Hello,

We sell kit to pilots who film in gardens, halls and old buildings, and want our own micro FPV quadcopter: palm-sized, with open propellers, built round the digital video set that we already sell. We expect to sell 1,500 a year.

The transmitter is 33.5 mm square and 12.4 mm high, with M2 holes on a 25.5 mm square, weighs 16 g and draws 9 W. The camera is 20 mm wide across its sides, with a face 23.3 mm high, and weighs 16 g. Each side has two M2 holes, 16 mm apart. It sees 155 degrees. With the camera level, no propeller may show. Pilots should tilt it by hand from level to at least 45 degrees, and motor vibration must not reach the picture. It is the dearest part, so protect it in crashes.

It must take our 40 mm three-blade propellers with a 1.5 mm bore, and our three-cell 380 mAh packs: 58 x 17 x 18 mm, 30 g, XT30 plug. Without its pack it should weigh under 85 g and fit a case pocket 125 x 125 x 45 mm. We want full thrust of at least three times the flying weight, and four minutes of gentle flight. The pack must stay put at four times gravity. An arm must survive a landing that puts 20 N on it.

People fly from grass and sand, so the rotors must come out for cleaning. A dead motor should be changed in the field with one screwdriver, leaving camera and electronics in place. Some owners will later fit larger motors with four M1.4 holes on a 9 mm circle.

The builder is a small precision machining shop with an electronics bench. It does not cut carbon fibre, and we will pay for two small moulds at most. Without video set and pack, the build cost should stay under 130 euros.

Please send us a proposal.

Regards

## Design

**What has to be lifted, and what hits the ground**

The video set takes 32 g of the 85 g allowed. I aim for 70 g, but size the craft for 77 g plus the 30 g pack: 107 g, or 1.05 N. Three times that is 3.15 N, so each rotor must give 0.79 N. The hardest load on the frame is 20 N upward at one motor. At about twenty times gravity, the same landing makes camera and transmitter pull on their mounts with some 3 N each.

**Placing four propellers round a camera**

The camera is 20 mm wide. With 0.5 mm of soft mount a side and 0.9 mm cheeks, the cage is 22.8 mm wide. I put the motors 70 mm apart across and 54.5 mm along, a diagonal of 88.7 mm. A 40 mm disc then clears the rails by 35 - 20 - 11.4 = 3.6 mm.

A square of the same diagonal has sides of 62.7 mm, and its discs would just touch the cage. A 70 mm square clears the cage but brings the front discs forward. Seen from the front of the glass they would lie about 73 degrees off the axis, inside the camera's half view of 77.5. In my layout they lie at 86 degrees.

The transmitter could sit on the controller's screws, but then the video set comes off in pieces at every repair to the board. I hang it under a bridge in the cage instead. Camera, transmitter and radio come away together on four screws from below. The controller lies under them, turned 45 degrees so that each edge faces a motor, with a plug for that motor on top. The pack hangs under the plate, its middle 8.5 mm behind the centre to offset the camera.

**A plate without carbon**

Carbon laminate is the obvious choice, but the shop doesn't cut it. Glass-epoxy (FR4) routes cleanly, so I check whether it is strong enough. An arm is 4.7 mm wide and 2 mm thick, and runs free for about 28 mm from root to motor. 20 N x 28.3 mm / (4.7 x 2² / 6) gives 181 MPa, about half of the 350 MPa that I allow in bending along the weave. It is heavier and less stiff than carbon, and I accept that. The motor pads carry the three-hole pattern and the 9 mm four-hole one. Where inner holes of the two would overlap, they become slots.

**Cage and camera tilt**

Two-millimetre laminate cheeks would widen the cage to 25 mm, cut the propeller gap to 2.5 mm and leave no edge to tap. I mill each rail with its cheek from 7075 aluminium: a 0.9 mm skin with a flange 3.9 mm wide, and thicker metal where the screws go. Milling the whole cage would strain the 130 euros, so its flat pieces are routed from FR4: the bridge from 1 mm and the two rear posts from 2 mm, one shape for both sides. A turned 6061 spacer joins the rails' ears, and a square 6061 bar joins the posts to the plate.

Two shoulder screws a side run in arcs 8 mm from the pivot, and the ends of the arcs stop the camera at 0 and 50 degrees. A silicone button lies inside the cheek and silicone washers outside. Button, cheek and washer measure 0.6 + 0.9 + 0.8 = 2.3 mm free, and the 2.0 mm shoulder squeezes them by 0.3 mm. I estimate 40 N mm of friction. The camera's 0.16 N at 14 mm, well beyond its centre of mass, is 2.2 N mm. So it holds in flight and still turns by hand.

The cheeks end behind the glass so that they stay out of the picture. Bare, the camera would then meet a flat wall first, so a soft bumper is glued to the upper lip of its face and another to the lower. Each is 14 mm wide, covers the lip's edge with 1 mm and reaches 1 mm past the glass. Seen from the front of the glass, the bumpers begin 9.8 mm out and 1 mm ahead, or 84 degrees off the axis, outside the half view of 77.5.

**Motors**

The winding gives 8,000 rpm a volt, or 1.19 mN m an ampere. With 0.5 ohm hot, wires and bridge included, 4.1 A leaves 11.1 - 2.05 = 9 V, or 72,000 rpm. I expect 0.93 N of thrust and 4.6 mN m there, under the 4.8 peak but above the 2.4 continuous, so full throttle is for bursts. Hovering needs 0.26 N a rotor. Speed goes with the root of thrust, which gives 38,000 rpm and 1.3 mN m.

Complete motors can be bought, but small turned parts are this shop's trade. I buy wound stators (10 mm across, 2 mm high), magnets and 1.5 x 4 x 1.2 bearings. The shop turns base and bell from 7075, the flux ring from free-cutting steel and the shaft from 420 stainless. At full speed each 0.043 g magnet pulls outward with 0.043 g x 5.7 mm x (7,540 rad/s)² = 14 N, so it is glued inside the steel ring, which carries that pull. The shaft slides through its bearings, and a shim and an E-clip hold it with 0.05 mm of float. Three screws free the motor, and with the clip off, the rotor slides out.

**Two moulds, and where they go**

The antenna holder gets one, in TPU, because its bores must grip the antennas alike on every craft. The silicone buttons get the other. The battery holder is printed in PA12 powder, which needs no tool. Its stop and rear lips are also the feet. The strap goes round the plate through its side windows, so the pack hangs from the plate and not from the holder's screws. The camera's bumpers are printed too, in TPU powder.

**Wires**

Three wires are taped along each arm to a keyed plug. A six-wire harness feeds the transmitter and loops between the posts. Four wires reach the receiver, and the camera cable has slack for the tilt. The battery leads are pressed into a grip in the antenna holder's leg, which straddles the tail bar and takes the pull off the solder. The receiver's crosswise antenna passes about 8 mm above the rear propellers.

**Putting it together**

Press nuts go into the plate first, then come motors, stack screws, battery holder and strap. The controller drops on its grommets and the motors are plugged in. The cage is built apart: transmitter under the bridge, one rail, the antenna holder with its radio parts, one post, the other rail and its post, camera, its bumpers, tail bar. It is lowered on the plate, screwed from below and plugged in from the tail. Propellers go on last.

**Against the brief**

- Mass: not shown yet. The parts add up to about 77 g, 7 g over my own aim and 8 g under the limit. But the controller counts as a bare board, so its components must be weighed and stay under those 8 g.
- Pocket of 125 x 125 x 45 mm: met. It is 110 mm wide, 112 mm long with the battery plug straight out behind, and 42 mm high with the camera at full tilt.
- Thrust: 4 x 0.93 / 1.05 = 3.5 times the weight, to be tested on a stand.
- Flight time: hovering takes 21 W at the shafts, 3 W in copper and 9 W for video. With other losses I count 3.5 A. Using 80% of the pack gives 5.2 minutes, to be tested.
- Landing on an arm: 181 MPa at the root, but the arms lie 38 degrees off the plate's axis, and the laminate is weaker off its weave. The plate must be routed at 45 degrees to the weave, which brings the arms within about 7 degrees of it. To be tested.
- Pack at four times gravity: 1.2 N, but 8.5 mm behind the strap. The pack's front edge, 20.5 mm ahead of the strap, then presses on the bed, and the strap takes 1.2 x (1 + 8.5 / 20.5) = 1.7 N. The hold of its overlap is to be tested. Rearward, only the strap's friction holds the pack against 1.2 N; how tight it must be drawn is to be worked out.
- Pack's fit: missed. The holder's lips stand 17.0 mm apart, which leaves a 17 mm pack no play. They must move apart by your packs' tolerance and swelling, which I have to ask you for.
- Propellers' fit: the shafts end in a knurled 1.5 mm for the 1.5 mm bore. Its grip is to be tested.
- Tilt to at least 45 degrees: met, 0 to 50 degrees by hand.
- Propellers out of view: met, 86 degrees off the axis against 77.5, with the level camera as the worst case.
- Vibration: I estimate camera resonances of 140 to 430 Hz, under the rotors' 630 Hz at hover. But at 430 Hz, 1 / ((630 / 430)² - 1) = 87% of the shaking gets through, so the target is missed in that direction. Buttons and washers must be softer; how soft, while still holding the tilt, is to be worked out. To be tested.
- Camera protection: the cheeks cover the sides. The four camera screws' heads stand 1.4 mm outside them, but 35 - 11.4 - 1.4 = 22 mm inside the motors' shafts, so a flat wall or floor meets rails and motors first. Only a twig or the like can strike them. In front, the lens stands 1.7 mm ahead of the cheeks when level, and the lower lip of the camera's face about 5 mm near 40 degrees of tilt. At full tilt the upper lip stands 3 mm above the rails. In all three places a flat wall or floor meets a bumper first. At twenty times gravity the craft presses with 21 N. On the 36 mm² that one bumper has on the face, this is 0.6 MPa, and TPU of about 20 MPa gives way by 3% of 1.6 mm, or 0.05 mm of the 1 mm ahead of the glass. A twig can still reach the glass between the bumpers, and a faster crash presses harder. To be tested.
- Rotor cleaning: met, but the bearings are open, so sand still gets in, and they are glued. Shielded ones are 2 mm wide, so the base's 1.2 mm seats must be deepened to take them.
- Motor change: met. Pull the plug, peel off the tape and undo three cross-head screws.
- Larger motors: met for the mounting, by the four-hole pattern. The motor plugs carry only 3.5 A a contact. The controller holds the pack to 20 A, of which video takes 0.8, and each wire carries its motor's current two thirds of the time: (20 - 0.8) / 4 x √(2/3) = 3.9 A with the bridges on all the time. When the limit holds the throttle back, they are on for only part of it, and a motor's current is its share of the pack's divided by that part. So the controller has a second setting for larger motors, which holds the pack to 0.8 A plus 15.2 A times that part, 16 A at most. With it, the wires of larger motors carry 15.2 / 4 x √(2/3) = 3.1 A at any throttle. The manual must tell owners to choose it before they first fly with them.
- Moulds: met, two.
- Cost: not costed. Printing the battery holder, using one post shape and routing the cage's flat pieces all serve it.
- Volume: not shown. 1,500 craft a year need 6,000 motors with 72,000 glued magnets, and the shop's hours for them are to be worked out.

**Still to do**

The model that follows doesn't have the softer camera mount, the wider battery holder or the deeper bearing seats yet. All four points, and the changes, sums and tests named above, hold up its release.

1. Drop the craft at several tilts, and look for the bumpers at the picture's edges.
2. Retune the camera's mount and film a hover.
3. Try the lower current limit with a set of larger motors.
4. Price the build with all this in it.

design.py (build123d, millimetres) builds the pieces and their assembly, and ends with product, the parts list, where each made piece names the folder of its shop programs. Its other words: bodies: what moves as one, the first standing still; joins: how the copies of a body hold; joints: a tree, each at 0 in the pose drawn; holds_by: the pair that keeps a setting, or hand, or load; stops: copies that meet at the end of a range; cables: drawn only; order: each copy with the way it comes from, and how far; show: about six seconds of the product at work; yearly: how many are made in a year; spec: the ratings, loads, sizes and flows of such a product; drives: what moves each axis; balances: it walks, flies, swims or balances; tolerances: datums, sizes and fits that matter, by piece. Part 1 of 2:

FILE: design.py
"""Micro FPV quadcopter: laminate arm plate, aluminium camera cage, four 1002 outrunners, 1.6 inch propellers."""
import math

from build123d import *


# The nose points to -y. Heights count from the underside of the arm plate, which lies DECK above the floor.
DECK = 4.8
ON_BASE = (Align.CENTER, Align.CENTER, Align.MIN)
FROM_TOP = (Align.CENTER, Align.CENTER, Align.MAX)
SIDES = (-1, 1)

# Screws. The steel ones go in with medium thread locker
M14, M16, M2 = 1.4, 1.6, 2.0
M14_CLEAR, M16_CLEAR, M2_CLEAR = 1.6, 1.8, 2.2
M14_PITCH, M16_PITCH, M2_PITCH = 0.3, 0.35, 0.4
M16_HEAD_D, M2_HEAD_D, WAFER_HEAD_H, PAN_HEAD_H = 3.2, 3.6, 0.6, 1.3
HOLDER_SCREW_L, TRANSMITTER_SCREW_L, MOTOR_SCREW_L, POST_SCREW_L = 4, 6, 4, 6
FOOT_SCREW_L, BRIDGE_SCREW_L, STACK_SCREW_L = 4, 4, 12
NUT_FLATS, NUT_H, PRESS_NUT_H = 4.0, 1.6, 1.0
PRESS_NUT_HOLE, PRESS_NUT_D, PRESS_NUT_L = 3.2, 3.28, 1.2  # knurled shank

# Arm plate
PLATE_T = 2.0
MOTOR_X, MOTOR_Y = 35.0, 27.25
ARM_ANGLE = math.degrees(math.atan2(MOTOR_Y, MOTOR_X))
ARM_L, ARM_W = math.hypot(MOTOR_X, MOTOR_Y), 4.7
PAD = [(-7.2, ARM_W / 2, 2.0), (-4.2, 5.4, 1.5), (3.9, 5.4, 1.5)]  # along the arm, across it, corner radius
PAD_TIP = 9.6
PAD_WINDOW = [(8.3, 0, 0.45), (5.3, 2.2, 0.45), (5.3, -2.2, 0.45)]
SPARE_HOLE_D, SPARE_CIRCLE = 1.8, 9.0  # four-hole pattern of 11xx motors
CLIP_HOLE_D = 3.5
STACK_PITCH = 25.5  # 25.5 x 25.5 M2 stack pattern
STACK_R = STACK_PITCH / math.sqrt(2)
STACK = [(STACK_R, 0), (-STACK_R, 0), (0, STACK_R), (0, -STACK_R)]
LUG_R, WINDOW_REACH = 2.6, 16.3
NOSE_Y, NOSE_NOTCH_Y, TOE_X, NOSE_NOTCH_X = -35.6, -32.0, 7.4, 4.9
TAIL_Y = 31.0
HOLDER_SCREWS = [(0, -25.0), (0, 23.5)]
SPINE_X, LIGHT_REACH, LIGHT_WINDOWS = 2.9, 22.5, [(7.0, -29.5), (7.9, 25.5)]  # windows in nose and tail, by their far corners

# Rails: the profile is given as (y, z, corner radius)
CAGE_X, SKIN_T, FLANGE_X, FLANGE_T = 11.4, 0.9, 7.5, 0.8
SKIN_X = CAGE_X - SKIN_T
RAIL_TOP, RAIL_LOW, RAIL_END = 32.0, 27.7, 47.4
RAIL_TIP_X, RAIL_TAPER_Y = 8.5, 43.3
MITRE_Y = (-31.8, -28.2)
BROW, APEX, CHIN, TOE, HEEL = (-33.3, RAIL_TOP, 1.5), (-43.3, 21.4, 2), (-42.9, 7.9), (-35.3, PLATE_T), (-29.0, PLATE_T)
FOOT_TOP, FOOT_SCREW = 4.8, (9.45, -33.2)
CHEEK_BACK = [(-31.8, FOOT_TOP, 0), (-33.6, 5.4, 0.65), (-33.6, 7.0, 0.65), (-29.7, 6.2, 2), (-27.6, 6.9, 1.5), (-25.6, 12.9, 0),
              (-22.4, 23.2, 1.5), (-23.6, 25.3, 1), (-26.6, 26.3, 0.62), (-26.6, RAIL_LOW, 0.62)]
CHEEK_WINDOW, CHEEK_WINDOW_R = [(-35.4, 22.8), (-38.1, 19.8), (-37.8, 15.0)], 0.66
CHIN_T = 1.3
BOSS_Y, BOSS_L, BOSS_SCREW_X, BOSS_THREAD_L = 19.3, 3.8, 9.45, 3.6
EAR_X, POST_T = 8.2, 2.0
EAR_HOLE, EAR_HOLE_D = (37.9, 29.9), 1.5
EAR_HOLE_L = 2.0
POST_X = CAGE_X - POST_T
POCKET_R = 1.25

# Rear posts and what lies between them
POST_FRONT, POST_KNEE, POST_TOP = 26.5, 21.0, (33.0, 39.2)
POST_BACK_KNEE = 18.6
SPACER_AT, SPACER_D, SPACER_THREAD_L = (30.4, 21.8), 3.5, 3.8
EAR_FOOT_R = 2.0
TAIL_BAR, TAIL_SCREW_X, TAIL_THREAD_L = 4.0, 2.0, 4.6
TAIL_BAR_AT = ((POST_FRONT + TAIL_Y) / 2, PLATE_T + TAIL_BAR / 2)

# Top bridge
BRIDGE_T, BRIDGE_Z = 1.0, 25.8
BRIDGE_TOP = BRIDGE_Z + BRIDGE_T
BRIDGE_EAR_R, BRIDGE_HALF, BRIDGE_END, BRIDGE_LUG_X = 2.25, 11.0, 18.4, 7.0
BRIDGE_FRONT_WINDOW = [(0, -3.3, 1.5), (-7.3, -10.8, 1), (-7.3, -17, 0.65), (7.3, -17, 0.65), (7.3, -10.8, 1)]
BRIDGE_REAR_WINDOW = [(2.3, 4.6, 1), (7.3, 9.9, 1), (7.3, 16, 0.65), (-7.3, 16, 0.65), (-7.3, 9.9, 1), (-2.3, 4.6, 1)]
BRIDGE_SIDE_WINDOW = [(3.1, 0, 0.65), (7.4, -4.3, 0.65), (7.4, 4.3, 0.65)]

# Camera: 20 mm across its sides, M2 holes 16 mm apart
PIVOT = (-30.4, 16.8)
TILT, TILT_MAX = 20, 50
CAMERA_W, CAMERA_FRONT, CAMERA_BACK = 20.0, 6.0, 9.0
CAMERA_SCREW_R, CAMERA_SCREW_LEAN, CAMERA_THREAD_L = 8.0, -7, 3.0
BEZEL_W, BEZEL_H, BEZEL_T, BEZEL_FACE, BEZEL_CORNER = 19.7, 23.3, 1.3, 14.0, 2.3
BARREL_D, SHADE_D, SHADE_H, LENS_D, LENS_SEAT, LENS_RIM, LENS_RISE = 19.0, 18.8, 1.0, 13.6, 3.0, 2.4, 1.2
SHADE_CHAMFER, LENS_RINGS, BEZEL_TAB = 0.3, (3.2, 2.2), (2.4, 1.6)
CAMERA_SEAM_Y, CAMERA_SEAM, CAMERA_RIBS, CAMERA_RIB = 3.6, 0.3, (-4.2, -2.4), (15.0, 0.8, 0.3)
BUMPER_W, BUMPER_T, BUMPER_WRAP, BUMPER_R, BUMPER_LOW, BUMPER_CORNER = 14.0, 1.6, 1.0, 9.8, 8.2, 1.2  # reaches 1.0 past the glass
SLOT_W, PIVOT_D, INNER_SLOT_R, INNER_SLOT_W = 2.7, 1.9, 2.75, 1.7
DAMPER_T, DAMPER_D, DAMPER_SQUEEZE = SKIN_X - CAMERA_W / 2, 3.2, 0.1
# Each shoulder screw is drawn tight on the camera, and its length squeezes damper, cheek and washer by 0.3
SHOULDER_D, SHOULDER_L, SHOULDER_HEAD, SHOULDER_THREAD_L = 2.5, 2.0, (4.5, 0.8), 2.5
WASHER_D, WASHER_T = 4.6, 0.8

# Video transmitter: 33.5 mm square on the 25.5 mm pattern
VTX_W, VTX_H, VTX_CORNER, VTX_LID_T, VTX_WALL = 33.5, 12.4, 6.5, 0.8, 1.0
LOBE_R, LOBE_PITCH = 2.6, 27.4
VTX_Z = BRIDGE_Z - VTX_H
FIN_PITCH, FIN_T, FIN_DEPTH, FIN_REACH, FIN_GROOVES, FIN_CHAMFER = 2.45, 0.8, 3.0, 7.0, 9, 1.2
SCOOP_R, SCOOP_DEPTH, VTX_THREAD_L = 2.8, 2.2, 3.6
VTX_BOARD_Z, VTX_BOARD_T, VTX_ROOF = 3.6, 1.0, 8.4
VTX_SOCKET_X, VTX_CAMERA_AT, VTX_SOCKET_DROP = 4.5, (-3.0, -2.0), 1.8
VTX_HOLES = [(sx * STACK_PITCH / 2, sy * STACK_PITCH / 2) for sx in SIDES for sy in SIDES]

# Controller board, turned 45 degrees; its own axes run along its edges
BOARD_W, BOARD_T, BOARD_CORNER, BOARD_Z, BOARD_HOLE_D, BOARD_TURN = 33.0, 1.2, 3.2, 6.0, 3.0, 45
BOARD_TOP = BOARD_Z + BOARD_T
GROMMET_D, GROMMET_TOP = 3.6, 9.6
GROMMET_Z = PLATE_T + PRESS_NUT_H
TAB_END, TAB_STEP = 26.2, (-5.1, 24.0)  # a tab toward the tail, as wide as the cage
BATTERY_HOLES, BATTERY_HOLE_D = [(-9.5, 21.9), (-6.2, 21.9)], 1.9  # plus, minus, in the craft's axes
CAP_D, CAP_L, CAP_AT, CAP_PITCH, CAP_LEAD_D, CAP_HOLE_D = 6.3, 8.0, (8.2, 22.7), 2.5, 0.6, 0.8
CAP_FEET = [(CAP_AT[0] + s * CAP_PITCH / 2, CAP_AT[1]) for s in SIDES]  # plus, minus

# Keyed sockets: width, height, depth, how far the plug stands out, and the pitch of its wires
MOTOR_SOCKET = (8.2, 2.0, 6.1, 1.6, 1.5)  # Molex Pico-Lock, three ways
VIDEO_SOCKET = (8.0, 2.9, 4.3, 2.0, 1.0)  # JST SH, six ways
RECEIVER_SOCKET = (5.4, 2.0, 1.8, 1.4, 0.8)  # JST SUR, four ways
SOCKET_WALL, SOCKET_KEY, PLUG_SHARE, PLUG_GRIP = 0.3, 0.6, 0.7, 0.02
MOTOR_MOUTH = (16.0, 3.3)  # toward the board's edge, and along it
VIDEO_MOUTH, RECEIVER_MOUTH = (0, 25.7), (7.0, 17.5)  # in the craft's axes

# Receiver and antennas
RX_W, RX_L, RX_H, RX_Y, RX_Z = 11.2, 21.5, 3.2, 9.3, 28.3
RX_PLUG, RX_PLUG_X, RX_STEP = (3.1, 3.1, 1.9), -2.9, (2.5, 0.8)
BAND_Y, BAND_W, BAND_T = 20.1, 5.3, 0.35
SHELF_T, SHELF_Y = 1.1, 16.0
DIPOLE_AT, DIPOLE_D, DIPOLE_L, DIPOLE_HUB = (33.4, 24.6), 1.8, 54.0, (2.6, 5.0)
WHIP_TIP, WHIP_X, WHIP_D, WHIP_L, WHIP_ANGLE = (44.8, 30.6), 3.5, 2.3, 11.0, 47
NOZZLE_D, NOZZLE_TOP_D, NOZZLE_FOOT, NOZZLE_TOP = 4.0, 3.7, 2.6, 5.2
HOLDER_W, HOLDER_WALL, HOLDER_PLAY, HOLDER_GRIP, HOLDER_SLIT, SLIT_L = 11.2, 1.2, 0.3, 0.4, 1.3, 7.0
LEAD_D, LEAD_GRIP_X, LEAD_GRIP_Z, LEAD_PINCH = 1.8, -6.8, (11.8, 9.0), 0.6
LEG_X, LEG_Y, LEG_HEEL, LEG_FOOT, LEG_KNEE = -8.8, 28.5, 1.8, 4.0, 15.5

# Battery holder, for a pack 17 mm wide and 58 long
SADDLE_H, SADDLE_WEB, SADDLE_WINDOW, SADDLE_END_R, SADDLE_SINK_D = 1.8, 1.0, 14.5, 3.3, 4.2
PACK_W, LIP_T, LIP_L, LIP_H, RUNNER_W = 17.0, 1.0, 7.8, 1.5, 3.2
STOP_Y, STOP_W, STOP_T = -20.5, 13.0, 1.8
STRAP_W, STRAP_T = 8.0, 0.7
PLUG_AT, PLUG = (-6.0, 48.0), (10.2, 13.7, 5.2)  # XT30

# Motor
MOTOR_HOLE_CIRCLE = 6.6  # three M1.4 on a 6.6 mm circle
LUG_D, LUG_H, BASE_HUB_D, TUBE_D, TUBE_TOP, TUBE_BORE = 2.8, 2.0, 5.8, 5.0, 6.2, 3.5
LUG_BLEND = 1.25
BEARING_D, BEARING_BORE, BEARING_H = 4.0, 1.5, 1.2  # 681X
OUTER_RING_BORE, INNER_RING_D, BALLS, BALL_D, BALL_CIRCLE = 3.1, 2.3, 7, 0.6, 2.8
GLUE_GAP, PRESS, RING_PRESS = 0.02, 0.02, 0.03
STATOR_D, STATOR_H, STATOR_Z, TEETH, TOOTH_W, COIL_T = 10.0, 2.0, 3.1, 9, 0.8, 0.6
MAGNETS, MAGNET_H, MAGNET_W, AIR_GAP = 12, 2.2, 2.35, 0.2
COMB_H, COMB_SLOT = 0.6, 2.38  # teeth on the bell's spigot space the magnets
BELL_D, RING_BORE, RING_Z, RING_H, SPIGOT_H = 13.5, 12.6, 2.7, 3.8, 1.3
BELL_Z = RING_Z + RING_H
MAGNET_Z, COMB_Z = BELL_Z - SPIGOT_H - MAGNET_H, BELL_Z - SPIGOT_H - COMB_H
BELL_TOP, BELL_LAND_D, BELL_RIM, BELL_ROOF, BELL_ROOF_D = 8.9, 6.6, 0.2, 7.2, 6.0
BELL_POCKET_R, BELL_POCKET_TOP = 2.8, 7.9
SHAFT_D, SHAFT_SEAT_D, SHAFT_END, SHAFT_TOP = 1.5, 2.0, -1.6, 11.9
JOURNAL_D = 1.494  # slides through the bearings by hand; shoulder, shim and clip hold the rotor
SHIM_T, END_FLOAT, CLIP_T, GROOVE_D = 0.4, 0.05, 0.3, 1.2  # DIN 6799 1.2
GROOVE_W = 0.5  # the narrowest blade; the shim covers what the clip leaves
GROOVE_Z = -SHIM_T - END_FLOAT - CLIP_T
KNURL_L = 2.2  # straight knurl that the propeller is pushed over
WIRE_D, TAPE_AT, TAPE_W, TAPE_T = 0.7, 12.0, 4.0, 0.12

# Propeller, heights from the hub's underside
HUB_D, HUB_H, HUB_VENT_D, HUB_HOLE_D, HUB_HOLE_R, HUB_GRIP, BLADES = 7.0, 4.0, 1.0, 1.3, 1.95, 0.01, 3
HUB_BORE_H = 3.2
# radius, leading edge (y, z), trailing edge (y, z), thickness, height of the spine on its back
BLADE = [(2.2, (1.9, 3.20), (-2.1, 0.60), 0.9, 0),
         (4.9, (2.5, 3.85), (-3.2, 0.55), 0.8, 0),
         (7.6, (2.7, 4.25), (-3.7, 0.60), 0.65, 0.05),
         (10.3, (2.7, 4.25), (-3.4, 1.00), 0.5, 0.2),
         (13.0, (2.5, 4.00), (-2.6, 1.60), 0.45, 0.2),
         (15.7, (2.2, 3.70), (-1.9, 2.15), 0.4, 0.15),
         (18.4, (1.5, 3.35), (-1.5, 2.40), 0.35, 0)]
BLADE_TIP = (19.5, (-0.5, 2.80), (-1.4, 2.50), 0.2, 0)
BLADE_CAMBER, AEROFOIL_STEP, ROOT_BLEND = 0.07, 18, 0.2

# name, x side, y side, angle of the first blade
ROTORS = [("front right", -1, -1, 210), ("rear left", 1, 1, 150), ("front left", 1, -1, 210), ("rear right", -1, 1, 150)]


def polar(radius, angle, centre=(0, 0)):
    return centre[0] + radius * math.cos(math.radians(angle)), centre[1] + radius * math.sin(math.radians(angle))


def outline(points):
    """A face through corners (u, v) or (u, v, radius)."""
    corners = [Vector(p[0], p[1]) for p in points]
    if sum(a.X * b.Y - b.X * a.Y for a, b in zip(corners, corners[1:] + corners[:1])) < 0:
        return outline(points[::-1])
    stops, edges = [], []
    for k, (here, point) in enumerate(zip(corners, points)):
        radius = point[2] if len(point) > 2 else 0
        back, ahead = (corners[k - 1] - here).normalized(), (corners[(k + 1) % len(corners)] - here).normalized()
        half = math.radians(back.get_angle(ahead)) / 2
        stops.append((here + back * (radius / math.tan(half)), here + ahead * (radius / math.tan(half))))
        if radius:
            edges.append(Edge.make_three_point_arc(stops[k][0], here + (back + ahead).normalized() * (radius / math.sin(half) - radius), stops[k][1]))
    edges += [Edge.make_line(a[1], b[0]) for a, b in zip(stops, stops[1:] + stops[:1])]
    return Face(Wire(edges))


def mirrored(points):
    """The same corners on the other side of u = 0, in the order that continues an outline."""
    return [(-p[0], *p[1:]) for p in points[::-1]]


def turned(profile):
    """A half section (radius, z), standing in the XZ plane to be revolved."""
    return Plane.XZ * outline(profile)


def arc_slot(radius, start, end, width):
    """A curved slot about the camera's pivot; angles count from upright toward the tail."""
    at = lambda r, a: Vector(*polar(r, 90 - a, PIVOT))
    tip = lambda a, way: at(radius, a) + Vector(*polar(way * width / 2, -a))
    outer, inner, middle = radius + width / 2, radius - width / 2, (start + end) / 2
    return Face(Wire([Edge.make_three_point_arc(at(outer, end), at(outer, middle), at(outer, start)),
                      Edge.make_three_point_arc(at(outer, start), tip(start, -1), at(inner, start)),
                      Edge.make_three_point_arc(at(inner, start), at(inner, middle), at(inner, end)),
                      Edge.make_three_point_arc(at(inner, end), tip(end, 1), at(outer, end))]))


def on_arm(along, across, radius=0):
    """A point given from the rear left motor's centre, along and across its arm."""
    return (*polar(across, ARM_ANGLE + 90, polar(ARM_L + along, ARM_ANGLE)), radius)


def arm_edge(x, side):
    """The y of the arm's edge at x; side 1 is the edge toward the tail."""
    return x * math.tan(math.radians(ARM_ANGLE)) + side * ARM_W / 2 / math.cos(math.radians(ARM_ANGLE))


def arm_meets(reach, side):
    """Where an arm's edge crosses the diamond x + y = reach."""
    x = (reach - arm_edge(0, side)) / (1 + math.tan(math.radians(ARM_ANGLE)))
    return x, reach - x


def on_board(u, v):
    """A point of the controller board in the craft's axes."""
    return polar(v, BOARD_TURN + 90, polar(u, BOARD_TURN))


def into_board(x, y):
    """A point of the craft in the controller board's axes."""
    return polar(y, 90 - BOARD_TURN, polar(x, -BOARD_TURN))


def on_edge(motor, out, aside):
    """A point of the board, given toward the edge that faces a motor's arm, and along that edge toward the craft's side."""
    _, sx, sy, _ = ROTORS[motor]
    angle = math.degrees(math.atan2(sy, sx)) - BOARD_TURN
    return polar(-sx * sy * aside, angle + 90, polar(out, angle))


ARM_PLACES = [Pos(sx * MOTOR_X, sy * MOTOR_Y) * Rot(0, 0, math.degrees(math.atan2(sy * MOTOR_Y, sx * MOTOR_X))) for _, sx, sy, _ in ROTORS]
MOTOR_HOLES = [polar(MOTOR_HOLE_CIRCLE / 2, 120 * k) for k in range(3)]
BOSS_SCREWS = [(sx * BOSS_SCREW_X, sy * BOSS_Y) for sx in SIDES for sy in SIDES]
CAGE_SCREWS = [(s * FOOT_SCREW[0], FOOT_SCREW[1]) for s in SIDES] + [(s * TAIL_SCREW_X, TAIL_BAR_AT[0]) for s in SIDES]


# ---------------------------------------------------------------- frame

def make_arm_plate():
    diamond = STACK_R + LUG_R * math.sqrt(2)
    quarter = [(*arm_meets(diamond, -1), 1.0), *[on_arm(u, -v, r) for u, v, r in PAD], on_arm(PAD_TIP, 0, 1.0),
               *[on_arm(*p) for p in PAD[::-1]], (CAGE_X, arm_edge(CAGE_X, 1), 1.25)]
    half = [(NOSE_NOTCH_X, NOSE_NOTCH_Y, 1.25), (TOE_X, NOSE_Y, 1.0), (CAGE_X, NOSE_Y, 0.8), *[(x, -y, r) for x, y, r in quarter[::-1]],
            (diamond, 0, LUG_R), *quarter, (CAGE_X, TAIL_Y, 0.5)]
    side_x, side_y = arm_meets(WINDOW_REACH, -1)
    end_x, end_y = arm_meets(WINDOW_REACH, 1)
    with BuildPart() as plate:
        with BuildSketch():
            add(outline(half + mirrored(half)))
            for s in SIDES:
                add(outline([(s * ARM_W / 2 / math.sin(math.radians(ARM_ANGLE)), 0, 1), (s * side_x, -side_y, 1), (s * WINDOW_REACH, 0, 2.5), (s * side_x, side_y, 1)]), mode=Mode.SUBTRACT)
                add(outline([(0, s * arm_edge(0, 1), 1), (end_x, s * end_y, 1), (0, s * WINDOW_REACH, 2.5), (-end_x, s * end_y, 1)]), mode=Mode.SUBTRACT)
                for x, y in LIGHT_WINDOWS:
                    near = [(s * u, math.copysign(LIGHT_REACH - u, y), 1) for u in (x, SPINE_X)]
                    add(outline([(s * SPINE_X, y, 1), (s * x, y, 1), *near]), mode=Mode.SUBTRACT)
            with Locations(*STACK, *HOLDER_SCREWS):
                Circle(PRESS_NUT_HOLE / 2, mode=Mode.SUBTRACT)
            with Locations(*CAGE_SCREWS):
                Circle(M16_CLEAR / 2, mode=Mode.SUBTRACT)
            with Locations(*ARM_PLACES):
                add(outline(PAD_WINDOW), mode=Mode.SUBTRACT)
                Circle(CLIP_HOLE_D / 2, mode=Mode.SUBTRACT)
                with Locations(MOTOR_HOLES[0]):
                    Circle(M14_CLEAR / 2, mode=Mode.SUBTRACT)
                with Locations(*[polar(SPARE_CIRCLE / 2, s * 45) for s in SIDES]):
                    Circle(SPARE_HOLE_D / 2, mode=Mode.SUBTRACT)
                # The inner holes of the two motor patterns run together as slots
                for hole, angle in zip(MOTOR_HOLES[1:], (135, 225)):
                    spare = polar(SPARE_CIRCLE / 2, angle)
                    SlotCenterPoint(((hole[0] + spare[0]) / 2, (hole[1] + spare[1]) / 2), spare, M14_CLEAR, mode=Mode.SUBTRACT)
        extrude(amount=PLATE_T)
    return plate.part


def post_edge(z, back):
    """The y of a rear post's leaning front or back edge at height z."""
    (y0, z0), y1 = ((TAIL_Y, POST_BACK_KNEE) if back else (POST_FRONT, POST_KNEE)), POST_TOP[back]
    return y0 + (y1 - y0) * (z - z0) / (RAIL_LOW - z0)


def rail_profile():
    """The rail seen from the side, with the ear that lies behind the rear post."""
    boss = lambda y: [(y - BOSS_L / 2, RAIL_LOW, 0.62), (y - BOSS_L / 2, BRIDGE_TOP), (y + BOSS_L / 2, BRIDGE_TOP), (y + BOSS_L / 2, RAIL_LOW, 0.62)]
    ear_low = SPACER_AT[1] - EAR_FOOT_R
    under = RAIL_TOP - FLANGE_T
    return outline([BROW, APEX, CHIN, TOE, HEEL, *CHEEK_BACK, *boss(-BOSS_Y), *boss(BOSS_Y),
                    (POST_TOP[0], RAIL_LOW, 0.62), (post_edge(ear_low, 0), ear_low, 1.0), (post_edge(ear_low, 1), ear_low, 1.5), (POST_TOP[1], RAIL_LOW),
                    (RAIL_TAPER_Y - 0.6, under, 0.62), (RAIL_END, under), (RAIL_END, RAIL_TOP)])


def rail_ribs():
    """What stands in from the skin as far as the flange's edge: flange, screw bosses, chin and foot."""
    under, clear = RAIL_TOP - FLANGE_T, 2
    boss = lambda y: [(y + BOSS_L / 2, under, POCKET_R), (y + BOSS_L / 2, BRIDGE_TOP - clear), (y - BOSS_L / 2, BRIDGE_TOP - clear), (y - BOSS_L / 2, under, POCKET_R)]
    flange = [(MITRE_Y[0], under), (MITRE_Y[0], RAIL_TOP + clear), (RAIL_END + clear, RAIL_TOP + clear), (RAIL_END + clear, under), *boss(BOSS_Y), *boss(-BOSS_Y)]
    slope = (CHIN[1] - TOE[1]) / (TOE[0] - CHIN[0])
    chin_y = lambda z: TOE[0] - (z - TOE[1]) / slope + CHIN_T * math.hypot(1, slope) / slope
    lip = CHIN[1] - 0.3
    foot = [(CHIN[0] + 0.5, lip), (chin_y(lip), lip), (chin_y(FOOT_TOP), FOOT_TOP, POCKET_R), (HEEL[0] + clear, FOOT_TOP), (HEEL[0] + clear, 0), (CHIN[0] + 0.5, 0)]
    return [outline(flange), outline(foot)]


def rail_ear():
    """The thick part at the tail, from which the ear hangs."""
    low, under = SPACER_AT[1] - 2 * EAR_FOOT_R, RAIL_TOP - FLANGE_T
    return outline([(POST_FRONT, RAIL_TOP), (POST_FRONT, under), (post_edge(under, 0), under, POCKET_R), (post_edge(low, 0), low), (RAIL_END, low), (RAIL_END, RAIL_TOP)])


def cheek_slots():
    """The arcs in a cheek. The camera screws meet the ends of the long ones at 0 and at full tilt."""
    play = math.degrees((SLOT_W - SHOULDER_D) / 2 / CAMERA_SCREW_R)
    start, end = CAMERA_SCREW_LEAN + play, CAMERA_SCREW_LEAN + TILT_MAX - play
    return [arc_slot(r, start + turn, end + turn, w) for r, w in ((CAMERA_SCREW_R, SLOT_W), (INNER_SLOT_R, INNER_SLOT_W)) for turn in (0, 180)]


def cheek_window():
    return Face(outline(CHEEK_WINDOW).outer_wire().offset_2d(CHEEK_WINDOW_R))


def make_left_rail():
    across = lambda x: Plane.YZ.offset(x)
    with BuildPart() as rail:
        # Skin, ribs and ear, trimmed to the side profile
        extrude(across(SKIN_X) * rail_profile(), amount=SKIN_T)
        for face, inner in [(rib, FLANGE_X) for rib in rail_ribs()] + [(rail_ear(), EAR_X)]:
            with BuildSketch(across(inner)):
                add(face)
                add(rail_profile(), mode=Mode.INTERSECT)
            extrude(amount=SKIN_X - inner)
        # Rebate for the rear post
        with BuildSketch(across(POST_X)):
            add(outline([(POST_FRONT - 2, RAIL_LOW), (POST_FRONT - 2, POST_BACK_KNEE), (RAIL_END, POST_BACK_KNEE), (RAIL_END, RAIL_LOW)]))
        extrude(amount=POST_T, mode=Mode.SUBTRACT)
        # The flange is mitred clear of the camera, and tapers at the tail
        with BuildSketch(Plane.XY.offset(RAIL_TOP - FLANGE_T)):
            add(outline([(SKIN_X, MITRE_Y[0]), (FLANGE_X, MITRE_Y[0]), (FLANGE_X, MITRE_Y[1])]))
            add(outline([(CAGE_X, RAIL_TAPER_Y), (CAGE_X, RAIL_END), (RAIL_TIP_X, RAIL_END)]))
        extrude(amount=FLANGE_T, mode=Mode.SUBTRACT)
        # Openings
        with BuildSketch(across(FLANGE_X)):
            add(cheek_slots())
            add(cheek_window())
            with Locations(PIVOT):
                Circle(PIVOT_D / 2)
            with Locations(SPACER_AT):
                Circle(M16_CLEAR / 2)
            with Locations(DIPOLE_AT):
                Circle(DIPOLE_D / 2 + 0.1)
        extrude(amount=CAGE_X - FLANGE_X, mode=Mode.SUBTRACT)
        with Locations(Plane(origin=(EAR_X, *EAR_HOLE), z_dir=(-1, 0, 0))):
            Hole(EAR_HOLE_D / 2, EAR_HOLE_L)
        # Tapped holes from below
        with Locations((*FOOT_SCREW, PLATE_T)):
            Cylinder(M16 / 2, FOOT_TOP - PLATE_T, align=ON_BASE, mode=Mode.SUBTRACT)
        with Locations(*[(BOSS_SCREW_X, s * BOSS_Y, BRIDGE_TOP) for s in SIDES]):
            Cylinder(M16 / 2, BOSS_THREAD_L, align=ON_BASE, mode=Mode.SUBTRACT)
    return rail.part


def make_right_rail():
    return mirror(make_left_rail(), Plane.YZ)


def post_profile():
    return outline([(POST_FRONT, PLATE_T), (TAIL_Y, PLATE_T), (TAIL_Y, POST_BACK_KNEE, 2), (POST_TOP[1], RAIL_LOW), (POST_TOP[0], RAIL_LOW), (POST_FRONT, POST_KNEE, 2)])


def make_post():
    """Both posts, lying flat."""
    with BuildPart() as post:
        with BuildSketch():
            add(post_profile())
            with Locations(DIPOLE_AT):
                Circle(DIPOLE_D / 2 + 0.1, mode=Mode.SUBTRACT)
            with Locations(SPACER_AT, TAIL_BAR_AT):
                Circle(M16_CLEAR / 2, mode=Mode.SUBTRACT)
        extrude(amount=POST_T)
    return post.part


def make_top_bridge():
    ear, tip = STACK_PITCH / 2, BOSS_Y + BOSS_L / 2 + 0.2
    quarter = [(BRIDGE_HALF, ear - BRIDGE_EAR_R - 1.2, 1.5), (ear + BRIDGE_EAR_R, ear - BRIDGE_EAR_R, 2), (ear + BRIDGE_EAR_R, ear + BRIDGE_EAR_R, 2),
               (CAGE_X, ear + BRIDGE_EAR_R + 0.6, 0.65), (CAGE_X, tip, 1.2), (BRIDGE_LUG_X, tip, 1.2), (BRIDGE_LUG_X - 1, BRIDGE_END, 0.65)]
    half = [(x, -y, r) for x, y, r in quarter[::-1]] + quarter
    with BuildPart() as bridge:
        with BuildSketch():
            add(outline(half + mirrored(half)))
            for window in (BRIDGE_FRONT_WINDOW, BRIDGE_REAR_WINDOW, BRIDGE_SIDE_WINDOW, mirrored(BRIDGE_SIDE_WINDOW)):
                add(outline(window), mode=Mode.SUBTRACT)
            with Locations(*VTX_HOLES):
                Circle(M2_CLEAR / 2, mode=Mode.SUBTRACT)
            with Locations(*BOSS_SCREWS):
                Circle(M16_CLEAR / 2, mode=Mode.SUBTRACT)
        extrude(amount=BRIDGE_T)
    return bridge.part


def make_cross_spacer():
    with BuildPart() as spacer:
        Cylinder(SPACER_D / 2, 2 * EAR_X)
        chamfer(spacer.edges().filter_by(GeomType.CIRCLE), 0.2)
        for s in SIDES:
            with Locations(Plane(origin=(0, 0, s * EAR_X), z_dir=(0, 0, s))):
                Hole(M16 / 2, SPACER_THREAD_L)
    return spacer.part


def make_tail_bar():
    with BuildPart() as bar:
        Box(2 * POST_X, TAIL_BAR, TAIL_BAR)
        with Locations(*[(s * TAIL_SCREW_X, 0) for s in SIDES]):
            Hole(M16 / 2)
        for s in SIDES:
            with Locations(Plane(origin=(s * POST_X, 0, 0), z_dir=(s, 0, 0))):
                Hole(M16 / 2, TAIL_THREAD_L)
    return bar.part


def whip_plane(side):
    """At the foot of an upright antenna, with z along it."""
    return Plane(origin=(side * WHIP_X, *polar(-WHIP_L, WHIP_ANGLE, WHIP_TIP)), x_dir=(1, 0, 0), z_dir=(0, *polar(1, WHIP_ANGLE)))


def by_whip(along, across):
    """A point (y, z) given from the foot of an upright antenna."""
    return polar(across, WHIP_ANGLE + 90, polar(along - WHIP_L, WHIP_ANGLE, WHIP_TIP))


def whip_ways():
    """The bores for the upright antennas, each with a floor, and slit so that the lead is laid in from the side."""
    width = HOLDER_W / 2 - WHIP_X + HOLDER_SLIT / 2
    with BuildPart(mode=Mode.PRIVATE) as ways:
        for s in SIDES:
            with Locations(whip_plane(s)):
                Cylinder((WHIP_D - HOLDER_GRIP) / 2, NOZZLE_TOP, align=ON_BASE)
                with Locations((s * (width - HOLDER_SLIT) / 2, 0, NOZZLE_TOP)):
                    Box(width, HOLDER_SLIT, NOZZLE_TOP + SLIT_L, align=FROM_TOP)
    return ways.part


def lead_grips():
    """Two holes through the leg, into which the battery leads are pushed from the side, past a neck."""
    with BuildPart(mode=Mode.PRIVATE) as grips:
        with BuildSketch(Plane.XZ.offset(-LEG_Y)):
            with Locations(*[(LEAD_GRIP_X, height) for height in LEAD_GRIP_Z]):
                Circle((LEAD_D - LEAD_PINCH / 2) / 2)
                Rectangle(-LEAD_GRIP_X - HOLDER_W / 2, LEAD_D - LEAD_PINCH, align=(Align.MIN, Align.CENTER))
        extrude(amount=LEG_Y - TAIL_BAR_AT[0] - TAIL_BAR / 2 - HOLDER_PLAY - LEG_HEEL)
    return grips.part


def make_antenna_holder():
    (y, z), sleeve = SPACER_AT, (SPACER_D + HOLDER_PLAY) / 2 + HOLDER_WALL
    shelf_low, back, rim = RX_Z - SHELF_T, RX_Y + RX_L + HOLDER_WALL, NOZZLE_D / 2 + 0.1
    bar_front, bar_back = (TAIL_BAR_AT[0] + s * (TAIL_BAR / 2 + HOLDER_PLAY) for s in SIDES)
    bar_top, crown = PLATE_T + TAIL_BAR + HOLDER_PLAY, by_whip(NOZZLE_FOOT, rim + HOLDER_SLIT)
    side = Plane.YZ.offset(-HOLDER_W / 2)
    with BuildPart() as holder:
        # Shelf for the receiver, cradle for the dipole and block for the upright antennas
        with BuildSketch(side):
            add(outline([(SHELF_Y, RX_Z), (SHELF_Y, BRIDGE_TOP), (SHELF_Y + 1.4, BRIDGE_TOP), (SHELF_Y + 1.4, shelf_low), (y - sleeve, shelf_low, 1), (y - sleeve, z - sleeve, sleeve),
                         (y + sleeve, z - sleeve, 2), by_whip(-HOLDER_WALL, 0), by_whip(-HOLDER_WALL, -rim), by_whip(NOZZLE_FOOT, -rim), crown, (back, crown[1]), (back, RX_Z)]))
        extrude(amount=HOLDER_W)
        # Leg that straddles the tail bar, which takes the pull of the battery leads
        with BuildSketch(side):
            add(outline([(LEG_Y, LEG_KNEE), (LEG_Y, bar_top + HOLDER_WALL), (bar_front - LEG_HEEL, bar_top + HOLDER_WALL, 0.5), (bar_front - LEG_HEEL, LEG_FOOT), (bar_front - 0.4, LEG_FOOT),
                         (bar_front, LEG_FOOT + 0.5), (bar_front, bar_top), (bar_back, bar_top), (bar_back, LEG_FOOT + 0.5), (bar_back + 0.4, LEG_FOOT),
                         (bar_back + LEG_HEEL, LEG_FOOT), (bar_back + LEG_HEEL, LEG_KNEE)]))
        extrude(amount=LEG_X + HOLDER_W / 2)
        with BuildSketch(side):
            add(outline([(LEG_Y, LEG_KNEE), (bar_back + LEG_HEEL, LEG_KNEE), (bar_back + LEG_HEEL, z), (LEG_Y, z)]))
        extrude(amount=HOLDER_W / 2 + HOLDER_PLAY - EAR_X)
        add(lead_grips(), mode=Mode.SUBTRACT)
        # Sleeve on the spacer, from ear to ear
        with BuildSketch(Plane.YZ):
            with Locations(SPACER_AT):
                Circle(sleeve - 0.2)
        extrude(amount=EAR_X - HOLDER_PLAY / 2, both=True)
        # Nozzles with rounded lips
        for s in SIDES:
            revolve(whip_plane(s).location * turned([(0, NOZZLE_FOOT), (NOZZLE_D / 2, NOZZLE_FOOT), (NOZZLE_TOP_D / 2, NOZZLE_TOP, 0.6), (0, NOZZLE_TOP)]),
                    axis=Axis(whip_plane(s).origin, whip_plane(s).z_dir))
        add(whip_ways(), mode=Mode.SUBTRACT)
        with BuildSketch(Plane.YZ):
            with Locations(SPACER_AT):
                Circle((SPACER_D + HOLDER_PLAY) / 2)
            # The dipole's hub snaps in through a slit, its lead upward
            with Locations(DIPOLE_AT):
                Circle((DIPOLE_HUB[0] - HOLDER_GRIP) / 2)
                Rectangle(HOLDER_SLIT, 3, align=(Align.CENTER, Align.MIN))
        extrude(amount=HOLDER_W, both=True, mode=Mode.SUBTRACT)
    return holder.part


def make_battery_holder():
    """A bed for the pack, with every screw head sunk below it. The strap goes round the arm plate, so the bed is only pressed."""
    outer, inner = PACK_W / 2 + LIP_T, PACK_W / 2 + LIP_T - RUNNER_W
    nose, end = HOLDER_SCREWS[0][1] - SADDLE_END_R, HOLDER_SCREWS[1][1] + SADDLE_END_R
    bed = Plane.XY.offset(-SADDLE_H)
    with BuildPart() as saddle:
        with BuildSketch():
            half = [(SADDLE_END_R, nose, 2.5), (SADDLE_END_R, HOLDER_SCREWS[0][1], 1), (STOP_W / 2, STOP_Y - STOP_T), (STOP_W / 2, -STACK_R, 2), (outer, -SADDLE_WINDOW, 1), (outer, end, 1)]
            add(outline(half + mirrored(half)))
            RectangleRounded(2 * inner, 2 * SADDLE_WINDOW, 2, mode=Mode.SUBTRACT)
            with Locations(*STACK[2:]):
                Circle(SADDLE_SINK_D / 2, mode=Mode.SUBTRACT)
        extrude(amount=-SADDLE_H)
        # A stop takes the pack's blow in a crash, and with the rear lips it is the craft's feet
        with BuildSketch(bed):
            with Locations((0, STOP_Y - STOP_T / 2)):
                Rectangle(STOP_W, STOP_T)
            with Locations(*[(s * (outer - LIP_T / 2), end - 1 - LIP_L / 2) for s in SIDES]):
                Rectangle(LIP_T, LIP_L)
        extrude(amount=SADDLE_H - DECK)
        # Front lips
        with BuildSketch(bed):
            with Locations(*[(s * (outer - LIP_T / 2), 1 + LIP_L / 2 - SADDLE_WINDOW) for s in SIDES]):
                Rectangle(LIP_T, LIP_L)
        extrude(amount=-LIP_H)
        with Locations(*[Plane(origin=(*hole, -SADDLE_H), z_dir=(0, 0, -1)) for hole in HOLDER_SCREWS]):
            CounterBoreHole(M2_CLEAR / 2 + 0.1, SADDLE_SINK_D / 2, SADDLE_H - SADDLE_WEB)
    return saddle.part


def make_battery_strap():
    width, height = PACK_W + 2 * LIP_T + 0.4, PLATE_T + SADDLE_H
    with BuildPart() as strap:
        with BuildSketch(Plane.XZ):
            with Locations((0, PLATE_T - height / 2)):
                RectangleRounded(width + 2 * STRAP_T, height + 2 * STRAP_T, STRAP_T + 0.2)
                RectangleRounded(width, height, 0.2, mode=Mode.SUBTRACT)
        extrude(amount=STRAP_W / 2, both=True)
    return strap.part


def make_wire_tape():  # round an arm and its three wires
    half = [(ARM_W / 2, 0), (ARM_W / 2, PLATE_T), (1.6 * WIRE_D + 0.1, PLATE_T + WIRE_D + 0.1)]
    wrapped = outline(half + mirrored(half))
    with BuildPart() as tape:
        with BuildSketch(Plane.YZ):
            add(Face(wrapped.outer_wire().offset_2d(TAPE_T)))
            add(wrapped, mode=Mode.SUBTRACT)
        extrude(amount=TAPE_W / 2, both=True)
    return tape.part


# ---------------------------------------------------------------- camera and radio

CAMERA_HOLES = [polar(s * CAMERA_SCREW_R, 90 - CAMERA_SCREW_LEAN) for s in SIDES]


def make_camera():
    half = CAMERA_W / 2
    with BuildPart() as camera:
        with BuildSketch(Plane.YZ):
            add(outline([(-CAMERA_FRONT, -half, 1), (CAMERA_BACK - 3.6, -half, 1), (CAMERA_BACK, -half + 3.6, 1),
                         (CAMERA_BACK, half - 3.6, 1), (CAMERA_BACK - 3.6, half, 1), (-CAMERA_FRONT, half, 1)]))
        extrude(amount=half, both=True)
        with BuildSketch(Plane.XZ.offset(CAMERA_FRONT)):
            Circle(BARREL_D / 2)
        extrude(amount=BEZEL_FACE - BEZEL_T - CAMERA_FRONT)
        with BuildSketch(Plane.XZ.offset(BEZEL_FACE - BEZEL_T)) as bezel:
            Rectangle(BEZEL_W, BEZEL_H)
            chamfer(bezel.vertices(), BEZEL_CORNER)
            fillet(bezel.vertices(), 0.8)
        extrude(amount=BEZEL_T)
        # Gusset behind the bezel, ribs on the top, and the seam of the rear cover
        with BuildSketch(Plane.YZ):
            add(outline([(BEZEL_T - BEZEL_FACE, 0), (BEZEL_T - BEZEL_FACE, BEZEL_H / 2), (BEZEL_T + BEZEL_TAB[1] - BEZEL_FACE, BEZEL_H / 2), (-CAMERA_FRONT, BARREL_D / 2 - 0.5), (-CAMERA_FRONT, 0)]))
        extrude(amount=BEZEL_TAB[0] / 2, both=True)
        with Locations(*[(0, y, half) for y in CAMERA_RIBS]):
            Box(*CAMERA_RIB, align=ON_BASE)
        with BuildSketch(Plane.XZ.offset(-CAMERA_SEAM_Y)):
            Rectangle(CAMERA_W, CAMERA_W)
            Rectangle(CAMERA_W - CAMERA_SEAM, CAMERA_W - CAMERA_SEAM, mode=Mode.SUBTRACT)
        extrude(amount=CAMERA_SEAM, mode=Mode.SUBTRACT)
        # Seats of shade and lens
        with Locations(Plane.XZ.offset(BEZEL_FACE)):
            Cone(SHADE_D / 2, SHADE_D / 2 + SHADE_CHAMFER, SHADE_CHAMFER, align=FROM_TOP, mode=Mode.SUBTRACT)
            Cylinder(SHADE_D / 2, SHADE_H, align=FROM_TOP, mode=Mode.SUBTRACT)
            Cylinder(LENS_D / 2, LENS_SEAT, align=FROM_TOP, mode=Mode.SUBTRACT)
        for s in SIDES:
            with Locations(*[Plane(origin=(s * half, *hole), z_dir=(s, 0, 0)) for hole in CAMERA_HOLES]):
                Hole(M2 / 2, CAMERA_THREAD_L)
    return camera.part


def make_lens():
    with BuildPart() as lens:
        with BuildSketch(Plane.XZ):
            with BuildLine():
                Polyline((LENS_D / 2, LENS_RIM), (LENS_D / 2, 0), (0, 0), (0, LENS_RIM + LENS_RISE))
                TangentArc((0, LENS_RIM + LENS_RISE), (LENS_D / 2, LENS_RIM), tangent=(1, 0))
            make_face()
        revolve(axis=Axis.Z)
        # Rims of the inner elements
        for radius in LENS_RINGS:
            with Locations((0, 0, LENS_RIM + LENS_RISE * (1 - (2 * radius / LENS_D) ** 2))):
                Torus(radius, 0.1, mode=Mode.SUBTRACT)
    return lens.part


def make_lens_shade():
    with BuildPart() as shade:
        revolve(turned([(LENS_D / 2, 0), (SHADE_D / 2, 0), (SHADE_D / 2, SHADE_H - SHADE_CHAMFER), (LENS_D / 2, LENS_RIM + SHADE_H - LENS_SEAT)]), axis=Axis.Z)
    return shade.part


def make_camera_bumper():
    """A soft bar on the upper or lower lip of the camera's face, drawn from the middle of that face."""
    side, top = BUMPER_W / 2, BEZEL_H / 2 + BUMPER_WRAP
    with BuildPart() as bumper:
        with BuildSketch(Plane.XZ):
            add(outline([(-side, BUMPER_LOW), (side, BUMPER_LOW), (side, top, BUMPER_CORNER), (-side, top, BUMPER_CORNER)]))
            Circle(BUMPER_R, mode=Mode.SUBTRACT)
        extrude(amount=BUMPER_T)
        # Over the lip's edge
        with Locations((0, 0, BEZEL_H / 2)):
            Box(BUMPER_W - 2 * BUMPER_CORNER, BEZEL_T, BUMPER_WRAP, align=(Align.CENTER, Align.MIN, Align.MIN))
    return bumper.part


def make_camera_damper():
    """A button of 30 Shore A with its stub in the cheek's pivot hole. Its small face keeps the camera's resonances under the rotors' speed."""
    with BuildPart() as damper:
        Cylinder(DAMPER_D / 2, DAMPER_T + DAMPER_SQUEEZE, align=ON_BASE)
        Cylinder(PIVOT_D / 2 - 0.03, DAMPER_T + SKIN_T, align=ON_BASE)
    return damper.part


def make_ring(outer, bore, height):
    with BuildPart() as ring:
        Cylinder(outer / 2, height, align=ON_BASE)
        Cylinder(bore / 2, height, align=ON_BASE, mode=Mode.SUBTRACT)
    return ring.part


def transmitter_room():
    """The inside of the transmitter's case, between its corner bosses."""
    with BuildSketch(mode=Mode.PRIVATE) as room:
        RectangleRounded(VTX_W - 2 * VTX_WALL, VTX_W - 2 * VTX_WALL, 1)
        with Locations(*[(x * 1.15, y * 1.15) for x, y in VTX_HOLES]):
            RectangleRounded(8.8, 8.8, 2, mode=Mode.SUBTRACT)
    return room.sketch.face()


def make_transmitter_case():
    edge = VTX_W / 2
    with BuildPart() as case:
        with BuildSketch(Plane.XY.offset(VTX_LID_T)):
            chamfer(Rectangle(VTX_W, VTX_W).vertices(), VTX_CORNER)
        extrude(amount=VTX_H - VTX_LID_T)
        chamfer(case.edges().group_by(Axis.Z)[-1], FIN_CHAMFER)
        # A round lobe at each corner
        with BuildSketch(Plane.XY.offset(VTX_LID_T)):
            with GridLocations(LOBE_PITCH, LOBE_PITCH, 2, 2):
                Circle(LOBE_R)
        extrude(amount=VTX_H - VTX_LID_T - SCOOP_DEPTH)
        # Fins along the four top edges
        with BuildSketch(Plane.XY.offset(VTX_H)):
            with PolarLocations(edge, 4):
                with GridLocations(1, FIN_PITCH, 1, FIN_GROOVES):
                    Rectangle(2 * FIN_REACH, FIN_PITCH - FIN_T)
        extrude(amount=-FIN_DEPTH, mode=Mode.SUBTRACT)
        # Corner scoops with their tapped holes
        with Locations(*[(x * 1.04, y * 1.04, VTX_H) for x, y in VTX_HOLES]):
            Cylinder(SCOOP_R, SCOOP_DEPTH, align=FROM_TOP, mode=Mode.SUBTRACT)
        with Locations(*[(x, y, VTX_H - SCOOP_DEPTH) for x, y in VTX_HOLES]):
            Hole(M2 / 2, VTX_THREAD_L)
        extrude(Plane.XY.offset(VTX_LID_T) * transmitter_room(), amount=VTX_ROOF - VTX_LID_T, mode=Mode.SUBTRACT)
        # Link button's window
        with Locations((edge, 6.4, 4.2 + VTX_BOARD_T)):
            Box(2 * VTX_WALL, 1.6, 1.6, mode=Mode.SUBTRACT)
        # USB-C port, card slot and the ways for the antenna leads
        with BuildSketch(Plane.YZ.offset(-edge)):
            with Locations((0, VTX_BOARD_Z + VTX_BOARD_T + 1.6)):
                SlotOverall(8.9, 3.2)
            with Locations((0, VTX_BOARD_Z - 0.9)):
                Rectangle(11.4, 1.0)
        extrude(amount=VTX_WALL, mode=Mode.SUBTRACT)
        with Locations(*[(s * VTX_SOCKET_X, edge, VTX_LID_T) for s in SIDES]):
            Box(1.6, 2 * VTX_WALL, 2.4, align=ON_BASE, mode=Mode.SUBTRACT)
        with Locations((0, edge, VTX_LID_T)):
            Box(5.2, 2 * VTX_WALL, VTX_BOARD_Z - VTX_LID_T, align=ON_BASE, mode=Mode.SUBTRACT)
    return case.part


def make_transmitter_lid():
    with BuildPart() as lid:
        with BuildSketch():
            chamfer(Rectangle(VTX_W - 1, VTX_W - 1).vertices(), VTX_CORNER - 0.3)
            with GridLocations(LOBE_PITCH, LOBE_PITCH, 2, 2):
                Circle(LOBE_R - 0.5)
            # Window for the camera's socket
            with Locations(VTX_CAMERA_AT):
                Rectangle(3.4, 8.2, mode=Mode.SUBTRACT)
        extrude(amount=VTX_LID_T)
    return lid.part


def make_transmitter_board():
    with BuildPart() as board:
        extrude(Plane.XY.offset(VTX_BOARD_Z) * transmitter_room(), amount=VTX_BOARD_T)
        with Locations((0, 0, VTX_BOARD_Z + VTX_BOARD_T)):
            with Locations((2, -3)):
                Box(14, 14, 1.8, align=ON_BASE)  # video processor
            with Locations((-VTX_W / 2 + VTX_WALL + 3.3, 0)):
                Box(6.6, 8.8, 3.1, align=ON_BASE)  # USB-C socket
        with Locations((0, 0, VTX_BOARD_Z)):
            with Locations(VTX_CAMERA_AT):
                Box(3.2, 8, VTX_BOARD_Z + VTX_SOCKET_DROP, align=FROM_TOP)  # the camera cable's socket
            with Locations((0, VTX_W / 2 - VTX_WALL - 1.6)):
                Box(5, 3.2, 2.6, align=FROM_TOP)  # the harness's socket with its plug
            with Locations(*[(s * VTX_SOCKET_X, 13.5) for s in SIDES]):
                Cylinder(1, 2.2, align=FROM_TOP)  # U.FL sockets with their plugs
    return board.part


def make_shield_can():
    with BuildPart() as can:
        with BuildSketch():
            RectangleRounded(11, 10, 2)
        extrude(amount=1.6)
    return can.part


def make_thermal_pad():
    with BuildPart() as pad:
        Box(13, 13, VTX_ROOF - VTX_BOARD_Z - VTX_BOARD_T - 1.8, align=ON_BASE)
    return pad.part


def plug_section(size, grip=0.0):
    """The keyed section that a plug and its socket share."""
    across, up = (size[0] + grip) / 2 - SOCKET_WALL, size[1] / 2 - SOCKET_WALL
    half = [(across, -up), (across, up - SOCKET_KEY), (across - SOCKET_KEY, up)]
    return outline(half + mirrored(half))


def make_socket(size):  # its mouth is at z = 0
    with BuildPart() as socket:
        Box(*size[:3], align=FROM_TOP)
        extrude(plug_section(size), amount=-PLUG_SHARE * size[2], mode=Mode.SUBTRACT)
    return socket.part


def make_plug(size):
    with BuildPart() as plug:
        Box(size[0] - SOCKET_WALL, size[1] - SOCKET_WALL, size[3], align=ON_BASE)
        extrude(plug_section(size, PLUG_GRIP), amount=-PLUG_SHARE * size[2])
        chamfer(plug.edges().group_by(Axis.Z)[0], 0.15)
    return plug.part


def mouth(origin, x, y):
    """At the mouth of a level socket that faces the way (x, y)."""
    return Plane(origin=origin, x_dir=(-y, x, 0), z_dir=(x, y, 0)).location


RX_MOUTH = mouth((0, RX_L, RX_H / 2), 0, 1)


def make_receiver():
    with BuildPart() as receiver:
        Box(RX_W, RX_L, RX_H, align=(Align.CENTER, Align.MIN, Align.MIN))
        with Locations((RX_PLUG_X, 0, RX_H)):
            Box(*RX_PLUG, align=(Align.CENTER, Align.MIN, Align.MIN))
        with Locations((RX_W / 2, RX_L)):
            Box(*RX_STEP, RX_H, align=(Align.MAX, Align.MAX, Align.MIN), mode=Mode.SUBTRACT)
        # Socket in its rear end
        extrude(RX_MOUTH * plug_section(RECEIVER_SOCKET), amount=-PLUG_SHARE * RECEIVER_SOCKET[2], mode=Mode.SUBTRACT)
    return receiver.part


def make_receiver_band():
    height = RX_H + SHELF_T
    with BuildPart() as band:
        with BuildSketch(Plane.XZ):
            with Locations((0, height / 2)):
                RectangleRounded(RX_W + 2 * BAND_T, height + 2 * BAND_T, 2 * BAND_T)
                Rectangle(RX_W, height, mode=Mode.SUBTRACT)
        extrude(amount=BAND_W / 2, both=True)
    return band.part


def make_dipole():
    with BuildPart() as dipole:
        Cylinder(DIPOLE_D / 2, DIPOLE_L)
        chamfer(dipole.edges().filter_by(GeomType.CIRCLE), 0.15)
        Cylinder(DIPOLE_HUB[0] / 2, DIPOLE_HUB[1])
    return dipole.part

def make_video_antenna():
    with BuildPart() as whip:
        Cylinder(WHIP_D / 2, WHIP_L, align=ON_BASE)
        chamfer(whip.edges().filter_by(GeomType.CIRCLE), 0.15)
    return whip.part


# ---------------------------------------------------------------- controller

def board_outline():
    tip = BOARD_W / math.sqrt(2)
    tab = [(CAGE_X, tip - CAGE_X, 1), (CAGE_X, TAB_END, 2), (TAB_STEP[0], TAB_END, 0.5), (*TAB_STEP, 1), (-CAGE_X, TAB_STEP[1], 1), (-CAGE_X, tip - CAGE_X, 1)]
    return outline([(*into_board(x, y), r) for x, y, r in [(-tip, 0, BOARD_CORNER), (0, -tip, BOARD_CORNER), (tip, 0, BOARD_CORNER), *tab]])


def make_controller():
    with BuildPart() as board:
        with BuildSketch():
            add(board_outline())
            with GridLocations(STACK_PITCH, STACK_PITCH, 2, 2):
                Circle(BOARD_HOLE_D / 2, mode=Mode.SUBTRACT)
            with Locations(*[into_board(*foot) for foot in CAP_FEET]):
                Circle(CAP_HOLE_D / 2, mode=Mode.SUBTRACT)
            with Locations(*[into_board(*hole) for hole in BATTERY_HOLES]):
                Circle(BATTERY_HOLE_D / 2, mode=Mode.SUBTRACT)
        extrude(amount=BOARD_T)
    return board.part


def make_grommet():
    low, high, top = BOARD_Z - GROMMET_Z, BOARD_TOP - GROMMET_Z, GROMMET_TOP - GROMMET_Z
    with BuildPart() as grommet:
        revolve(turned([(M2 / 2, 0), (GROMMET_D / 2, 0, 0.3), (GROMMET_D / 2, low), (BOARD_HOLE_D / 2, low), (BOARD_HOLE_D / 2, high),
                        (GROMMET_D / 2, high), (GROMMET_D / 2, top, 0.3), (M2 / 2, top)]), axis=Axis.Z)
    return grommet.part


def make_capacitor():  # stands on the board in a bed of silicone glue
    with BuildPart() as capacitor:
        Cylinder(CAP_D / 2, CAP_L, align=ON_BASE)
        fillet(capacitor.edges().filter_by(GeomType.CIRCLE), 0.5)
        with GridLocations(CAP_PITCH, 1, 2, 1):
            Cylinder(CAP_LEAD_D / 2, BOARD_T + 0.5, align=FROM_TOP)
    return capacitor.part


def make_battery_plug():
    width, length, height = PLUG
    with BuildPart() as plug:
        with BuildSketch(Plane.XZ):
            add(outline([(-width / 2, 0, 0.5), (width / 2, 0, 2), (width / 2, height, 2), (-width / 2, height, 0.5)]))
        extrude(amount=-length)
        with BuildSketch(Plane.XZ.offset(-length)):
            with Locations((0, height / 2)):
                RectangleRounded(width - 1.4, height - 1.4, 1.4)
                with GridLocations(5, 1, 2, 1):
                    Circle(1, mode=Mode.SUBTRACT)
        extrude(amount=6, mode=Mode.SUBTRACT)
    return plug.part


# ---------------------------------------------------------------- motor and propeller

def base_flange():
    with BuildSketch(mode=Mode.PRIVATE) as flange:
        Circle(BASE_HUB_D / 2)
        with Locations(*MOTOR_HOLES):
            Circle(LUG_D / 2)
        fillet([v for v in flange.vertices() if abs(math.hypot(v.X, v.Y) - BASE_HUB_D / 2) < 0.01], LUG_BLEND)
    return flange.sketch.face()


def make_motor_base():
    seat = (BEARING_D + GLUE_GAP) / 2
    with BuildPart() as base:
        extrude(base_flange(), amount=LUG_H)
        Cylinder(BASE_HUB_D / 2, STATOR_Z, align=ON_BASE)
        Cylinder((TUBE_D - GLUE_GAP) / 2, TUBE_TOP, align=ON_BASE)
        # A bearing seat with a lead-in at each end of the bore
        revolve(turned([(0, 0), (seat + 0.1, 0), (seat, 0.1), (seat, BEARING_H), (TUBE_BORE / 2, BEARING_H), (TUBE_BORE / 2, TUBE_TOP - BEARING_H),
                        (seat, TUBE_TOP - BEARING_H), (seat, TUBE_TOP - 0.1), (seat + 0.1, TUBE_TOP), (0, TUBE_TOP)]), axis=Axis.Z, mode=Mode.SUBTRACT)
        with Locations(*MOTOR_HOLES):
            Cylinder(M14 / 2, LUG_H, align=ON_BASE, mode=Mode.SUBTRACT)
    return base.part


def make_bearing_outer_ring():
    with BuildPart() as ring:
        add(make_ring(BEARING_D, OUTER_RING_BORE, BEARING_H))
        with Locations((0, 0, BEARING_H / 2)):
            Torus(BALL_CIRCLE / 2, BALL_D / 2 + 0.01, mode=Mode.SUBTRACT)
    return ring.part


def make_bearing_inner_ring():  # with its balls
    with BuildPart() as ring:
        add(make_ring(INNER_RING_D, BEARING_BORE, BEARING_H))
        with Locations((0, 0, BEARING_H / 2)), PolarLocations(BALL_CIRCLE / 2, BALLS):
            Sphere(BALL_D / 2)
    return ring.part


def make_stator_core():
    with BuildPart() as core:
        with BuildSketch():
            Circle(STATOR_D / 2)
            Circle(STATOR_D / 2 - 0.4, mode=Mode.SUBTRACT)
            with PolarLocations(STATOR_D / 2, TEETH, 180 / TEETH):
                Rectangle(2, 0.7, mode=Mode.SUBTRACT)
            with PolarLocations(3.7, TEETH):
                Rectangle(2.0, TOOTH_W)
            Circle(TUBE_D / 2 + 0.5)
            Circle(TUBE_D / 2, mode=Mode.SUBTRACT)
        extrude(amount=STATOR_H)
    return core.part


def make_stator_winding():  # nine coils and the star ring that joins them
    with BuildPart() as winding:
        for k in range(TEETH):
            with BuildSketch(Plane.YZ.rotated((0, 0, 360 * k / TEETH)).offset(3.1)):
                with Locations((0, STATOR_H / 2)):
                    RectangleRounded(TOOTH_W + 2 * COIL_T, STATOR_H + 2 * COIL_T, COIL_T)
                    Rectangle(TOOTH_W, STATOR_H, mode=Mode.SUBTRACT)
            extrude(amount=1.35)
        with BuildSketch(Plane.XY.offset(STATOR_H + 0.1)):
            Circle(3.3)
            Circle(2.95, mode=Mode.SUBTRACT)
        extrude(amount=0.3)
    return winding.part


def make_magnet():
    with BuildPart() as magnet:
        with BuildSketch():
            Circle(RING_BORE / 2 - GLUE_GAP)
            Circle(STATOR_D / 2 + AIR_GAP, mode=Mode.SUBTRACT)
            Rectangle(RING_BORE, MAGNET_W, align=(Align.MIN, Align.CENTER), mode=Mode.INTERSECT)
        extrude(amount=MAGNET_H)
    return magnet.part
